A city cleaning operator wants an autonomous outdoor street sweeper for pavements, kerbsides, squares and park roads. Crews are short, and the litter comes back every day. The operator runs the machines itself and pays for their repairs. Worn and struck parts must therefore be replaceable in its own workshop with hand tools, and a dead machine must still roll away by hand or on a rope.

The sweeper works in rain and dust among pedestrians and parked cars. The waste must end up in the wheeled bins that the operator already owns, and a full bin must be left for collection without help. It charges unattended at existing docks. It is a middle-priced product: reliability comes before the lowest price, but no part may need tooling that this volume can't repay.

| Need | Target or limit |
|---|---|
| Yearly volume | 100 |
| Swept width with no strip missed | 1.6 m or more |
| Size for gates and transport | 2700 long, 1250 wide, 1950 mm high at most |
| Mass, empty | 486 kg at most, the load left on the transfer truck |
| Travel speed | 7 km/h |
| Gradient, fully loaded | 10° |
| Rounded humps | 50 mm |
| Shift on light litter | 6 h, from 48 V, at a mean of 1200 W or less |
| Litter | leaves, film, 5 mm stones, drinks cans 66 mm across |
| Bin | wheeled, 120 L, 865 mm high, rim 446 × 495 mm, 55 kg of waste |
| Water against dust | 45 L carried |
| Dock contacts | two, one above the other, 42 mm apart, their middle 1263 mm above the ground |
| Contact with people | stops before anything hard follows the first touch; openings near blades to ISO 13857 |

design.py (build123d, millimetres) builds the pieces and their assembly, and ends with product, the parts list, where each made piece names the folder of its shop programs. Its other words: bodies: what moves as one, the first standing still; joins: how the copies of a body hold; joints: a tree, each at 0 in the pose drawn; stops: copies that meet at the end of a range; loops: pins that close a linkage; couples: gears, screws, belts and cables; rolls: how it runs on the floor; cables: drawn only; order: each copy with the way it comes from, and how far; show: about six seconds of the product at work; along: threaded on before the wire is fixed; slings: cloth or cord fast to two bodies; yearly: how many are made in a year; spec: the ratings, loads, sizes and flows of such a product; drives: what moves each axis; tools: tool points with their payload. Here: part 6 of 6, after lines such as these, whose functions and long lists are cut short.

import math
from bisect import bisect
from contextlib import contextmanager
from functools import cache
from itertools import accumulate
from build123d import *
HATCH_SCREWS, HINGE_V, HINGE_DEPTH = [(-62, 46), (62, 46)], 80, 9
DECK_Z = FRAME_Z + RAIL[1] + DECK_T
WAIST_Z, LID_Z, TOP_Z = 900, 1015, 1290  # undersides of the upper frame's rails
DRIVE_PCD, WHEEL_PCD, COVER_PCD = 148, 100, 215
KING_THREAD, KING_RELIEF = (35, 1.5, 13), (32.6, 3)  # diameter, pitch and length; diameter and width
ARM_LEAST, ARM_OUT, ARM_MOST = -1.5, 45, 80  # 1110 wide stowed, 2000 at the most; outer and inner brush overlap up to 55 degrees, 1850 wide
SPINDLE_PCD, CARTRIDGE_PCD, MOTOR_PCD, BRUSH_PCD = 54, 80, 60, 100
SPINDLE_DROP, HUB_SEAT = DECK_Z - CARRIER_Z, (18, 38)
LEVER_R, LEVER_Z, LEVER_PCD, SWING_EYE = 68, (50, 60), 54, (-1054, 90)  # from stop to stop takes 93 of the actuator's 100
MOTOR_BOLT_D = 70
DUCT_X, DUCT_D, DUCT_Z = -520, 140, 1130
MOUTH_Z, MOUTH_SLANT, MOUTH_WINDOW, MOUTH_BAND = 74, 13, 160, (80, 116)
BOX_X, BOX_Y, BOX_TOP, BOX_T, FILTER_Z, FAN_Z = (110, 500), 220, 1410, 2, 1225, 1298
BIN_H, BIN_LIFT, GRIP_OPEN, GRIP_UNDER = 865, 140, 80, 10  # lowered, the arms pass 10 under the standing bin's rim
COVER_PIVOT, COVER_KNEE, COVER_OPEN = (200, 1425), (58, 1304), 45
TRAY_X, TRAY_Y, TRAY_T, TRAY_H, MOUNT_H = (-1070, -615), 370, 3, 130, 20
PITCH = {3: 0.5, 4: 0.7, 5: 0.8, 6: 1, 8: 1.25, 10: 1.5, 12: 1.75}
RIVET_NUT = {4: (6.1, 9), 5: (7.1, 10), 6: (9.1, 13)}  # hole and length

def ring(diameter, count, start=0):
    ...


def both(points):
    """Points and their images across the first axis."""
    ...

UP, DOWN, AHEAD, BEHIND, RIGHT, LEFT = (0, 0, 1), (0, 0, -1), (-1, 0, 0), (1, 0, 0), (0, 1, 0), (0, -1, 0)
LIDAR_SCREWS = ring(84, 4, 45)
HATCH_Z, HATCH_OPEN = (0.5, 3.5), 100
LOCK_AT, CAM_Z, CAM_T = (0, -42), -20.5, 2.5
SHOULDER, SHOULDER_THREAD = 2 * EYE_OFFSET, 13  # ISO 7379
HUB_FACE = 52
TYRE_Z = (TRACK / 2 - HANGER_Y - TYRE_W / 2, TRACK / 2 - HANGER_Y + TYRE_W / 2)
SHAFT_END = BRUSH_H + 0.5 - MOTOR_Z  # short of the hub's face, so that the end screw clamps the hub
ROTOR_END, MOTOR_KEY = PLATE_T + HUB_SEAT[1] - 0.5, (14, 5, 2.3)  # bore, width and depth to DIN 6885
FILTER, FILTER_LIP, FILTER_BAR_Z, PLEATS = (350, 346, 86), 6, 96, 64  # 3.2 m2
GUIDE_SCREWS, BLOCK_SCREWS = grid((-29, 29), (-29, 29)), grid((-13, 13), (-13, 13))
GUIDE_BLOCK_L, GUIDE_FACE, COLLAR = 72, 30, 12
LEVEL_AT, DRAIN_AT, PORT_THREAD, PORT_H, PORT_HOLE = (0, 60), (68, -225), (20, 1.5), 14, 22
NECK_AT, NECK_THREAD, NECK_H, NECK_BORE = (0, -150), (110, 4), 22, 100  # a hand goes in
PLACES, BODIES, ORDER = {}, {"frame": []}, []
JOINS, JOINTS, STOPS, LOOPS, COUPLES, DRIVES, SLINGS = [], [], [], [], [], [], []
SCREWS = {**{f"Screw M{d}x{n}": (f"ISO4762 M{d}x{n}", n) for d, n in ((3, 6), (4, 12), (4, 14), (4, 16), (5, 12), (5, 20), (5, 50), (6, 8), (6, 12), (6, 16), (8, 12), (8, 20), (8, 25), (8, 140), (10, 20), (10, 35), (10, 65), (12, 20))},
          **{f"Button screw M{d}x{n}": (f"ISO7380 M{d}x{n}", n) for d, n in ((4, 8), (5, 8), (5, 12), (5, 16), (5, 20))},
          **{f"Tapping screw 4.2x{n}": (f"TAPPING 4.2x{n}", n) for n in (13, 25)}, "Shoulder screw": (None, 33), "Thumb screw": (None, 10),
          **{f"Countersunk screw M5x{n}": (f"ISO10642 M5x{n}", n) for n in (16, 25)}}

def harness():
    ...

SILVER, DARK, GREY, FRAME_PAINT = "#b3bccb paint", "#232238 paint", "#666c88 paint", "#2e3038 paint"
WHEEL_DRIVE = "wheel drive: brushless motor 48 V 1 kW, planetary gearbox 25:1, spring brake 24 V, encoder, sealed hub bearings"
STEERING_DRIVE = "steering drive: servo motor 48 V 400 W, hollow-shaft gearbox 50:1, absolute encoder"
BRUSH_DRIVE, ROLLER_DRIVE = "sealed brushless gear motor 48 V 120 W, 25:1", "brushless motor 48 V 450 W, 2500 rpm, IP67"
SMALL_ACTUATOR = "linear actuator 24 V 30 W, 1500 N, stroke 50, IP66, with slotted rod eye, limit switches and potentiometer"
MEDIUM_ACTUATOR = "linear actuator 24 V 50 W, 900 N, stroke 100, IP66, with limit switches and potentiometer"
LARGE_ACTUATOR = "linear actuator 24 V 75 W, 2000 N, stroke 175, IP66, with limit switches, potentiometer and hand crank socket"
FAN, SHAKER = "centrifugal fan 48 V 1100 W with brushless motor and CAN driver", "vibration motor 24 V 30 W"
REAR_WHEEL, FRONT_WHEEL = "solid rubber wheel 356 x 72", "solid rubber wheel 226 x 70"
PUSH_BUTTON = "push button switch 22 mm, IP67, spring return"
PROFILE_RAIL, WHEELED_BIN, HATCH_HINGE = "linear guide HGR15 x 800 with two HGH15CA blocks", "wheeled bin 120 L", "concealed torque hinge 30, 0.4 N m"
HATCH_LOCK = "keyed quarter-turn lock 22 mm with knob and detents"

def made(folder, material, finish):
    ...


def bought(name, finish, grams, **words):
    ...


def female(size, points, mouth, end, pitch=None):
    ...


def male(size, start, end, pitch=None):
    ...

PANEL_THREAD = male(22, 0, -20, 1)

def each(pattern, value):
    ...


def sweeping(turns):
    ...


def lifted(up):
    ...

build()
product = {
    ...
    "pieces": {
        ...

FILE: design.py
        "Rear upright": made("rear_upright", "mild steel S235", FRAME_PAINT),
        "Top rail": made("top_rail", "mild steel S235", FRAME_PAINT),
        "Waist rail": made("waist_rail", "mild steel S235", FRAME_PAINT),
        "Short rail": made("short_rail", "mild steel S235", FRAME_PAINT),
        "Tail rail": made("tail_rail", "mild steel S235", FRAME_PAINT),
        "Tail post": made("tail_post", "mild steel S235", FRAME_PAINT),
        "Cross tube": made("cross_tube", "mild steel S235", FRAME_PAINT),
        "Mast beam": made("mast_beam", "mild steel S235", FRAME_PAINT),
        "Shelf beam": made("shelf_beam", "mild steel S235", FRAME_PAINT),
        "Brow beam": made("brow_beam", "mild steel S235", FRAME_PAINT),
        "Tail beam": made("tail_beam", "mild steel S235", FRAME_PAINT),
        "Lidar beam": made("lidar_beam", "mild steel S235", FRAME_PAINT),
        "Lidar mast": made("lidar_mast", "mild steel S235", FRAME_PAINT),
        "Deck spigot": made("deck_spigot", "mild steel S235", FRAME_PAINT),
        "Box spigot": made("box_spigot", "mild steel S235", FRAME_PAINT),
        "Suction mouth": made("suction_mouth", "stainless steel 304", "stainless steel"),
        "Panel rib": made("panel_rib", "aluminium 6063-T6", "aluminium"),
        "Exhaust duct": made("exhaust_duct", "aluminium 6063-T6", "aluminium"),
        "Fork leg": made("fork_leg", "aluminium 6061-T6", "aluminium"),
        "Lidar angle": made("lidar_angle", "aluminium 6061-T6", "aluminium"),
        "Lift cleat": made("lift_cleat", "mild steel S235", "zinc steel"),
        "Cartridge": made("cartridge", "aluminium 6061-T6", "aluminium"),
        "Steering housing": made("steering_housing", "aluminium 6061-T6", "aluminium"),
        "Fork crown": made("fork_crown", "aluminium 6061-T6", "aluminium"),
        "Lidar pedestal": made("lidar_pedestal", "aluminium 6061-T6", "aluminium"),
        "Spindle": made("spindle", "alloy steel 42CrMo4", "zinc steel"),
        "Kingpin": made("kingpin", "steel C45", "zinc steel"),
        "Front axle": made("front_axle", "stainless steel 303", "stainless steel"),
        "Post": made("post", "stainless steel 303", "stainless steel"),
        "Swing post": made("swing_post", "stainless steel 303", "stainless steel"),
        "Spacer": made("spacer", "stainless steel 303", "stainless steel"),
        "Distance tube": made("distance_tube", "stainless steel 303", "stainless steel"),
        "Cone spacer": made("cone_spacer", "mild steel S235", "steel"),
        "Link bush": made("link_bush", "phosphor bronze", "bronze"),
        "Hinge bush": made("hinge_bush", "phosphor bronze", "bronze"),
        "Float bush": made("float_bush", "phosphor bronze", "bronze"),
        "Gaiter collar": made("gaiter_collar", "aluminium 6061-T6", "aluminium"),
        "Eye spacer": made("eye_spacer", "acetal (POM)", "black plastic"),
        "Long eye spacer": made("long_eye_spacer", "acetal (POM)", "black plastic"),
        "Side pod": made("side_pod", "PA12", SILVER),
        "Rear pod": made("rear_pod", "PA12", SILVER),
        "Front pod": made("front_pod", "PA12", SILVER),
        "Head cover": made("head_cover", "ABS", SILVER),
        "Root cover": made("root_cover", "ABS", SILVER),
        "Brush guard": made("brush_guard", "PA12", SILVER),
        "Lidar cap": made("lidar_cap", "PA12", SILVER),
        "Brush hub": made("brush_hub", "PA6-GF30", "#b3bccb plastic"),
        "Wheel cover": made("wheel_cover", "ABS", GREY),
        "Control box": made("control_box", "PA12", "black plastic"),
        "Charging plate": made("charging_plate", "PA12", "black plastic"),
        "Left side panel": made("left_side_panel", "ABS", SILVER),
        "Right side panel": made("right_side_panel", "ABS", SILVER),
        "Left skirt": made("left_skirt", "ABS", SILVER),
        "Right skirt": made("right_skirt", "ABS", SILVER),
        "Left quarter panel": made("left_quarter_panel", "ABS", SILVER),
        "Right quarter panel": made("right_quarter_panel", "ABS", SILVER),
        "Roof cover": made("roof_cover", "ABS", SILVER),
        "Rear roof": made("rear_roof", "ABS", SILVER),
        "Nose": made("nose", "ABS", SILVER),
        "Rear panel": made("rear_panel", "ABS", SILVER),
        "Front panel": made("front_panel", "ABS", DARK),
        "Left cheek": made("left_cheek", "ABS", "#45485a paint"),
        "Right cheek": made("right_cheek", "ABS", "#45485a paint"),
        "Water tank": made("water_tank", "HDPE", "white plastic"),
        "Controller board": made("controller_board", "FR4", "green plastic"),
        "Drive reducer": bought(WHEEL_DRIVE, "dark grey paint", 5200),
        "Drive hub": bought(WHEEL_DRIVE, "steel", 3600, threads=female(12, ring(WHEEL_PCD, 5), HUB_FACE, 38.2)),
        "Drive motor": bought(WHEEL_DRIVE, "black paint", 4600),
        "Drive rotor": bought(WHEEL_DRIVE, "steel", 2200),
        "Drive brake": bought(WHEEL_DRIVE, "zinc steel", 1500),
        "Drive encoder": bought(WHEEL_DRIVE, "black plastic", 120),
        "Rear rim": bought(REAR_WHEEL, "dark grey paint", 4800, threads=female(5, ring(COVER_PCD, 5), TYRE_Z[1] + 1, TYRE_Z[1] - 14)),
        "Rear tyre": bought(REAR_WHEEL, "black rubber", 3900, material="rubber NR"),
        "Front rim": bought(FRONT_WHEEL, "dark grey paint", 1300, material="aluminium A356"),
        "Front tyre": bought(FRONT_WHEEL, "black rubber", 1550, material="rubber NR"),
        "Steering gearbox": bought(STEERING_DRIVE, "aluminium", 2600),
        "Steering motor": bought(STEERING_DRIVE, "black paint", 1500),
        "Steering output": bought(STEERING_DRIVE, "bronze", 1700),
        "Ball bearing inner ring": bought("sealed ball bearing 6204-2RS C4, 20 x 47 x 14", "steel", 35),  # wide clearance, as both rings are pressed in the cartridges
        "Ball bearing outer ring": bought("sealed ball bearing 6204-2RS C4, 20 x 47 x 14", "steel", 70),
        "Taper bearing inner ring": bought("taper roller bearing 32008 with Nilos seal, 40 x 68 x 19", "steel", 120),
        "Taper bearing outer ring": bought("taper roller bearing 32008 with Nilos seal, 40 x 68 x 19", "steel", 150),
        "Small actuator body": bought(SMALL_ACTUATOR, "aluminium", 520),
        "Small actuator rod": bought(SMALL_ACTUATOR, "stainless steel", 130),
        "Medium actuator body": bought(MEDIUM_ACTUATOR, "aluminium", 900),
        "Medium actuator rod": bought(MEDIUM_ACTUATOR, "stainless steel", 220),
        "Large actuator body": bought(LARGE_ACTUATOR, "aluminium", 1450),
        "Large actuator rod": bought(LARGE_ACTUATOR, "stainless steel", 320),
        "Brush motor": bought(BRUSH_DRIVE, "aluminium", 1700, threads=female(5, ring(MOTOR_PCD, 4, 45), 0, 12)),
        "Brush shaft": bought(BRUSH_DRIVE, "steel", 420, threads=female(8, [(0, 0)], SHAFT_END, SHAFT_END + 20)),
        "Roller motor": bought(ROLLER_DRIVE, "black paint", 2900, threads=female(6, ring(MOTOR_BOLT_D, 4), 0, -14)),
        "Roller rotor": bought(ROLLER_DRIVE, "steel", 1300, threads=female(5, [(0, 0)], ROTOR_END, ROTOR_END - 12.5)),
        "Fan housing": bought(FAN, "aluminium", 6200),
        "Fan impeller": bought(FAN, "aluminium", 2100),
        "Shaker motor": bought(SHAKER, "black paint", 620),
        "Shaker weight": bought(SHAKER, "steel", 130),
        "Grip rail": bought(PROFILE_RAIL, "steel", 1160),
        "Grip block": bought(PROFILE_RAIL, "steel", 180, threads=female(4, BLOCK_SCREWS, 28, 23)),
        "Guide rod": bought("hard-chromed linear shaft 30 h6 x 539, ends tapped M8", "chrome", 2980, threads=female(8, [(0, 0)], 0, 20) + female(8, [(0, 0)], LID_Z - DECK_Z, LID_Z - DECK_Z - 20)),
        "Guide block": bought("linear ball bearing block SC30UU, C 1570 N, C0 2740 N", "aluminium", 735, threads=[{"male": False, "d": 8, "pitch": PITCH[8], "from": [GUIDE_FACE, y, z], "to": [GUIDE_FACE - 18, y, z]} for y, z in GUIDE_SCREWS]),
        "Bin": bought(WHEELED_BIN, "#3a4048 plastic", 7800, material="HDPE"),
        "Bin wheel": bought(WHEELED_BIN, "black plastic", 800),
        "Push button": bought(PUSH_BUTTON, "stainless steel", 22, threads=PANEL_THREAD),
        "Button cap": bought(PUSH_BUTTON, "stainless steel", 8),
        "Hinge leaf": bought(HATCH_HINGE, "stainless steel", 26),
        "Hinge flap": bought(HATCH_HINGE, "stainless steel", 32, threads=female(4, [(0, HATCH_SCREWS[0][1] - HINGE_V)], HINGE_DEPTH + HATCH_Z[0], HINGE_DEPTH + HATCH_Z[0] - 5)),
        "Hatch lock": bought(HATCH_LOCK, "chrome", 45, threads=PANEL_THREAD),
        "Lock knob": bought(HATCH_LOCK, "chrome", 45, threads=female(5, [(0, 0)], CAM_Z - 2, CAM_Z + 10)),
        "Rivet nut M4 grip 3": bought("knurled rivet nut M4 with flush head, stainless, for 3 mm sheet", "stainless steel", 1, set=True, threads=female(4, [(0, 0)], -4, -RIVET_NUT[4][1])),
        "Rivet nut M5 grip 2": bought("knurled rivet nut M5 with flush head, stainless, for 2 mm sheet", "stainless steel", 1.5, set=True, threads=female(5, [(0, 0)], -4, -RIVET_NUT[5][1])),
        "Rivet nut M5 grip 2.5": bought("knurled rivet nut M5 with flush head, stainless, for 2.5 mm sheet", "stainless steel", 1.5, set=True, threads=female(5, [(0, 0)], -4, -RIVET_NUT[5][1])),
        "Rivet nut M5 grip 3": bought("knurled rivet nut M5 with flush head, stainless, for 3 mm sheet", "stainless steel", 1.5, set=True, threads=female(5, [(0, 0)], -4, -RIVET_NUT[5][1])),
        "Rivet nut M6 grip 2": bought("knurled rivet nut M6 with flush head, stainless, for 2 mm sheet", "stainless steel", 3.5, set=True, threads=female(6, [(0, 0)], -4, -RIVET_NUT[6][1])),
        "Disc brush": bought("disc side brush 444, nylon bristles on a PP disc", "#2f2d48 plastic", 1500),
        "Main roller": bought("roller brush 230 x 224, PP bristles on a core tube; steel end with two drive lugs and a captive lock nut", "#c9c860 plastic", 1700, threads=female(8, [(0, 0)], -SPINDLE_DROP, -SPINDLE_DROP - 18)),
        "Gauge wheel": bought("polyamide wheel 80 x 20 with plain bore 10, for 80 kg", "black plastic", 80, material="PA6"),
        "Belt": bought("toothed belt HTD 775-5M-15", "black rubber", 48, material="rubber CR"),
        "Roller pulley": bought("toothed pulley HTD 80-5M-15, bore 20 with keyway", "aluminium", 620),
        "Motor pulley": bought("toothed pulley HTD 20-5M-15 with flanges, bore 14 with keyway", "zinc steel", 95),
        "Lower hose": bought("folding suction hose 140, coated fabric on a wire helix", "dark grey fabric", 300, material="fabric"),
        "Upper hose": bought("flexible suction hose 140", "#50545c rubber", 1700, material="rubber EPDM"),
        "Hose clip": bought("worm-drive hose clip 140-160", "stainless steel", 45, flexible=True),
        "Lower gaiter": bought("folding fabric gaiter 56 x 200", "black fabric", 60, material="fabric"),
        "Upper gaiter": bought("folding fabric gaiter 56 x 220", "black fabric", 60, material="fabric"),
        "Grip bellows": bought("pleated fabric way cover 270 x 115", "black fabric", 110, material="fabric"),
        "Filter": bought("pleated polyester panel filter 388 x 370, 3.2 m2, with flange and shaker bar", "white plastic", 3000, threads=female(5, both([(0, 52)]), FILTER_BAR_Z, FILTER[2])),
        "Battery": bought("LiFePO4 battery pack 48 V 150 Ah, 300 A peak, with BMS protection and thermistors", "#2c3e66 paint", 70000),
        "Water pump": bought("diaphragm pump 24 V 30 W with strainer and twin outlet", "black plastic", 750),
        "Speaker": bought("horn speaker 12 V 15 W, 100 dB", "black plastic", 380),
        "Filter fan": bought("hooded filter fan 12 V 6 W, 60 m3/h with its exit filter, IP54", "light grey plastic", 420),
        "Exit filter": bought("hooded air outlet with filter mat, IP54", "light grey plastic", 240),
        "Link pin": bought("grooved clevis pin 10 x 105, 42CrMo4 hardened and plated", "zinc steel", 68),
        "Lift pin": bought("grooved clevis pin 10 x 37, 42CrMo4 hardened and plated", "zinc steel", 27),
        "Nozzle": bought("flat spray nozzle M8, 0.28 L/min, with 0.7 bar drip stop", "brass", 12, threads=male(8, 0, -12)),
        "Isolating mount": bought("anti-vibration mount 22 x 20, M6 male-female", "black plastic", 22, threads=female(6, [(0, 0)], MOUNT_H, MOUNT_H - 11) + male(6, 0, -15)),
        "Grommet": bought("open rubber grommet 50", "black rubber", 10, material="rubber EPDM"),
        "Small grommet": bought("membrane grommet 16 for a 4 mm cable", "black rubber", 2, material="rubber EPDM"),
        "Sleeve grommet": bought("long-sleeve grommet 16", "black rubber", 18, material="rubber EPDM"),
        "Grommet strip": bought("cable entry seal 690 x 54 with two lips, for 3 mm sheet", "black rubber", 240, material="rubber EPDM"),
        "Tray seal": bought("self-adhesive weather strip 6 x 2.5, 2370 long", "black rubber", 40, material="rubber EPDM"),
        "Rain gutter": bought("rubber channel 34 x 18, 710 long", "black rubber", 180, material="rubber EPDM"),
        "Left roof seal": bought("self-adhesive weather strip 11 x 5, 1080 long, left", "black rubber", 60, material="rubber EPDM"),
        "Right roof seal": bought("self-adhesive weather strip 11 x 5, 1080 long, right", "black rubber", 60, material="rubber EPDM"),
        "Brow seal": bought("self-adhesive weather strip 5 x 3, 1100 long", "black rubber", 20, material="rubber EPDM"),
        "Buffer": bought("rubber buffer 104 x 56 x 30 with steel sleeve", "black rubber", 190, material="rubber NR"),
        "Cover buffer": bought("rubber buffer 25 x 20 with M6 stud", "black rubber", 20, material="rubber NR", threads=male(6, 0, -12)),
        "Safety edge": bought("safety edge 45 x 22 with switch strip and grooved foot, 20 overtravel, 1100 long", "#262636 rubber", 750, material="rubber EPDM"),
        "Head edge": bought("safety edge 20 x 12 with switch strip, 13 overtravel, as a ring of 236", "#8c92a0 rubber", 110, material="rubber EPDM"),
        "Roof lidar": bought("16-line lidar 12 V 9 W, Ethernet", "#22222c plastic", 870, threads=female(5, LIDAR_SCREWS, 0, 10)),
        "Nose lidar": bought("dome lidar 12 V 7 W, Ethernet", "#22222c plastic", 265, threads=female(5, [(-22, 12), (22, 12)], 0, 10)),
        "Status ring": bought("three-colour LED ring lamp 24 V 4 W", "white plastic", 160),
        "Depth camera": bought("depth camera 5 V 2 W, USB", "black plastic", 30),
        "Ultrasonic unit": bought("twin ultrasonic ranger 12 V, IP67", "black plastic", 28),
        "Fisheye camera": bought("fisheye camera 12 V 1 W, GMSL", "black plastic", 24),
        "Monocular camera": bought("camera 12 V 1 W, GMSL", "black plastic", 18),
        "Microphone": bought("weatherproof microphone 12 V", "light grey plastic", 14),
        "Rain sensor": bought("optical rain sensor 12 V", "#30303c plastic", 36),
        "Antenna": bought("GNSS and 5G antenna", "white plastic", 140),
        "Left light strip": bought("flexible LED strip lamp 24 V 4 W, left", "white plastic", 45),
        "Right light strip": bought("flexible LED strip lamp 24 V 4 W, right", "white plastic", 45),
        "Left turn signal": bought("flexible LED turn signal 24 V 3 W, left", "white plastic", 45),
        "Right turn signal": bought("flexible LED turn signal 24 V 3 W, right", "white plastic", 45),
        "Left side light": bought("flexible LED side lamp 24 V 3 W, left", "white plastic", 32),
        "Right side light": bought("flexible LED side lamp 24 V 3 W, right", "white plastic", 32),
        "Brake lamp": bought("LED brake lamp 24 V 3 W", "red plastic", 45),
        "Tail lamp": bought("LED tail and turn lamp 24 V 2 W, two circuits", "red plastic", 24),
        "Water inlet": bought("angled filler neck 104, 35 degrees, with strainer and hose tail 25", "black plastic", 130),
        "Charge socket": bought("capped charging socket 48 V 50 A", "black plastic", 150, threads=PANEL_THREAD),
        "Rotary switch": bought("rotary power switch, 22 mm", "black plastic", 40, threads=PANEL_THREAD),
        "Service port": bought("capped service socket, IP67", "black plastic", 28, threads=PANEL_THREAD),
        "Network port": bought("capped Ethernet socket, IP67", "black plastic", 30, threads=PANEL_THREAD),
        "Release socket": bought("DC panel socket 24 V 5 A", "stainless steel", 20, threads=PANEL_THREAD),
        "Serial port": bought("nine-pin panel socket", "stainless steel", 25, threads=PANEL_THREAD),
        "Display": bought("four-digit battery display 48 V", "black plastic", 30, threads=PANEL_THREAD),
        "Stop button": bought("twist-release emergency stop switch, two NC contacts", "red plastic", 55, threads=PANEL_THREAD),
        "Panel nut": bought("ring nut M22x1", "stainless steel", 10, threads=[{"male": False, "d": 22, "pitch": 1, "from": [0, 0, 0], "to": [0, 0, 6]}]),
        "Cable lug": bought("angled crimp cable lug 10 mm2, M5, tinned copper", "tin", 5, material="copper"),
        "Filler tail": bought("spin-weld hose tail 25", "white plastic", 10, material="HDPE"),
        "Overflow tail": bought("spin-weld hose tail 12", "white plastic", 4, material="HDPE"),
        "Dip tube": bought("spin-weld hose tail 9 with dip tube", "white plastic", 10, material="HDPE"),
        "Tank port": bought("spin-weld port M20x1.5", "white plastic", 10, material="HDPE", threads=female(PORT_THREAD[0], [(0, 0)], PORT_H, 0, PORT_THREAD[1])),
        "Drain plug": bought("screw plug M20x1.5 with seal", "black plastic", 10, threads=male(PORT_THREAD[0], 0, -12, PORT_THREAD[1])),
        "Level switch": bought("reed float level sensor 12 V, M20x1.5 with seal, stem 275", "black plastic", 45, threads=male(PORT_THREAD[0], 0, -12, PORT_THREAD[1])),
        "Tank neck": bought("spin-weld threaded neck, bore 100", "white plastic", 45, material="HDPE", threads=male(NECK_THREAD[0], 4, NECK_H, NECK_THREAD[1])),
        "Tank cap": bought("tank cap 120 with seal", "black plastic", 75, material="HDPE", threads=female(NECK_THREAD[0], [(0, 0)], -14, 0, NECK_THREAD[1])),
        "Seat washer": bought("hardened washer DIN 6340, 8.4 x 23 x 4", "blackened steel", 11),
        "Trip switch": bought("inductive proximity sensor 24 V, NPN, IP67", "black plastic", 30),
        "Torque limiter": bought("sealed ball-detent torque limiter 70 N m, single position, bore 20 with keyway", "blackened steel", 650, threads=female(5, ring(LEVER_PCD, 6), LEVER_Z[0], LEVER_Z[0] - 10)),
        "Shaft nut": bought("self-locking shaft nut M35x1.5", "zinc steel", 70, threads=[{"male": False, "d": KING_THREAD[0], "pitch": KING_THREAD[1], "from": [0, 0, 0], "to": [0, 0, 10]}]),
        "Shoulder screw": bought("shoulder screw 10 x 20, M8, to ISO 7379", "blackened steel", 26, threads=male(8, -SHOULDER, -SHOULDER - SHOULDER_THREAD)),
        "Thumb screw": bought("knurled thumb screw DIN 464 M5x10", "stainless steel", 16, threads=male(5, 0, -10)),
        "Key 6x6x16": bought("parallel key DIN 6885 A 6x6x16", "steel", 4),
        "Key 8x7x40": bought("parallel key DIN 6885 A 8x7x40", "steel", 17),
        "Navigation computer": bought("fanless navigation computer 12 V 60 W with Ethernet switch and camera inputs", "black anodised aluminium", 2600),
        "Servo driver": bought("brushless motor driver 48 V 60 A peak, CAN, safe torque off", "aluminium", 650),
        "Brush driver": bought("two-channel brushless motor driver 48 V 8 A, CAN", "aluminium", 330),
        "Converter": bought("DC converter 48 V in, 12 or 24 V out, 480 W", "aluminium", 520),
        "Contactor": bought("contactor 48 V 200 A with precharge and mirror contact, coil 12 V", "black plastic", 430),
        "Fuse box": bought("fuse box 58 V with 200 A main fuse, four live and eight switched ways", "black plastic", 750),
        "Safety relay": bought("two-channel safety relay 12 V, six NO contacts, with contactor monitoring", "yellow plastic", 330),
        "Release relay": bought("four-pole changeover relay 24 V 6 A, force-guided, with 2 A fuse", "light grey plastic", 140),
        "Positioning unit": bought("RTK receiver with inertial unit and 5G router, 12 V 8 W", "black anodised aluminium", 380),
        "E-clip": {"bought": "DIN6799 8"},
        "Lock nut": {"bought": "ISO7040 M8", "finish": "stainless steel"},
        "Thin nut": {"bought": "ISO4035 M8", "finish": "stainless steel"},
        "Nut M5": {"bought": "ISO4032 M5", "finish": "stainless steel"},
        "Standoff M3": {"bought": "STANDOFF M3x10"},
        "Standoff M5": {"bought": "STANDOFF M5x8"},
        **{name: {"bought": standard, "finish": "stainless steel"} for name, (standard, _) in SCREWS.items() if standard},
    },
    "bodies": BODIES,
    "joins": JOINS,  # the glue of sensors and lamps is a sealant that peels off
    "joints": JOINTS,
    "stops": STOPS,
    "loops": LOOPS,
    "couples": COUPLES,
    "drives": DRIVES,  # the brake of a linear actuator is its self-locking screw
    "slings": SLINGS,
    "rolls": {"along": list(AHEAD), "wheels": [["left wheel", "Rear tyre-1"], ["right wheel", "Rear tyre-2"], ["front wheel", "Front tyre-1"]]},
    "tools": [{"on": "Bin-1", "at": [340, 0, BIN_LIFT + BIN_H / 2], "payload_kg": 55}],
    # 48 V, live: battery (150 A, 300 A for 10 s; the rotary switch works its BMS) > 200 A main fuse > fused ways to both converters, the charging socket (50 A)
    #   and Contactor-3, which keeps the charging strips dead until the sweeper has docked.
    # 48 V, switched: Contactor-1 and -2 in series > fused ways to five servo drivers (two wheels 60 A peak, steering and two rollers 25 A),
    #   two brush drivers (four motors, 6 A peak each) and the fan (26 A). With the converters, all peaks at once come to 260 A, and all ratings to 120 A.
    # 24 V 20 A, live: Converter-2 > controller board: its logic, the arms' trip switches and all lamps, which stay lit through a stop.
    # 24 V, motors: board > Contactor-4 > pump, shaker and the bridges of the eleven actuators (limited to 1.4 to 3.3 A). The board reads each actuator's current and potentiometer.
    # 24 V, brakes (1.5 A): board > two contacts of the safety relay in series > release relay > both brake coils > the board's switches.
    #   A 24 V 2 A pack in the release socket pulls that relay over and feeds the coils itself, so that the sweeper can be pushed or towed when stopped or dead.
    #   Each brake has a 2 A fuse of its own on the board, and pump and shaker one of 3 A. A two-way 26 V suppressor across each brake coil lets it shut fast.
    # 12 V 10 A: Converter-1 > safety relay, filter fan, positioning unit and computer, which feeds lidars, cameras, ultrasonic units, rain sensor, microphones and speaker.
    # The pump sprays a quarter of the time, so that the tank lasts the shift; when the level switch drops, the computer stops it and goes to refill.
    # Each time the fan rests for the shaker, the computer reads the ranger in the dust box; once the heap stands in its beam, the sweeper goes to change the bin.
    # Encoders return to their drivers. Drivers, fan and board are on the computer's CAN lines; the fan stops while the filter is shaken or the bin is down.
    # Both stop buttons and the safety edges of bumper and brush heads open the safety relay. It breaks the brakes' supply itself, takes the torque off the wheel drivers, drops Contactor-1, -2 and -4,
    #   tells the computer, and resets only if their mirror contacts show them open. Lidars and rangers slow the sweeper to 0.1 m/s before anything can reach an edge.
    # A shift on light litter draws 1060 W: fan 330 (full speed a tenth of the time), rollers 220, brushes 120, travel 200, electronics 125, brakes, lamps and pump 65.
    #   That is 6.1 h on 90 % of the pack; grit all the way draws 2100 W, for 3.1 h.
    "cables": harness() if PLACES else [],
    "order": ORDER,
    "show": [{"move": {"roll": 500, **sweeping(2), **each("{} swing", ARM_MOST - ARM_OUT)}, "seconds": 1.6},
             {"move": {"roll": 1000, **sweeping(4), **each("{} swing", ARM_LEAST - ARM_OUT), "steering": 25}, "seconds": 1.8},
             {"move": {**lifted(1), "steering": 0, "bin lift": -BIN_LIFT, "shaker": 3600}, "seconds": 1.2},
             {"move": {**each("{} grip", GRIP_OPEN), "cover": COVER_OPEN}, "seconds": 1.2},
             {"move": {**each("{} grip", 0), "cover": 0, **each("{} swing", 0)}, "seconds": 1.2},
             {"move": {**lifted(0), "bin lift": 0}, "seconds": 1}],
    "spec": {"grams": 486000, "size": [None, None, 1740], "volts": 48, "watts": 1200, "run_hours": 6,
             "flows": [{"of": "air", "bar": 0.02, "in": [DUCT_X, 0, MOUTH_Z + 30], "out": [BOX_X[0] - 6, 0, DUCT_Z], "bore": 120}]},  # the duct is under suction
}
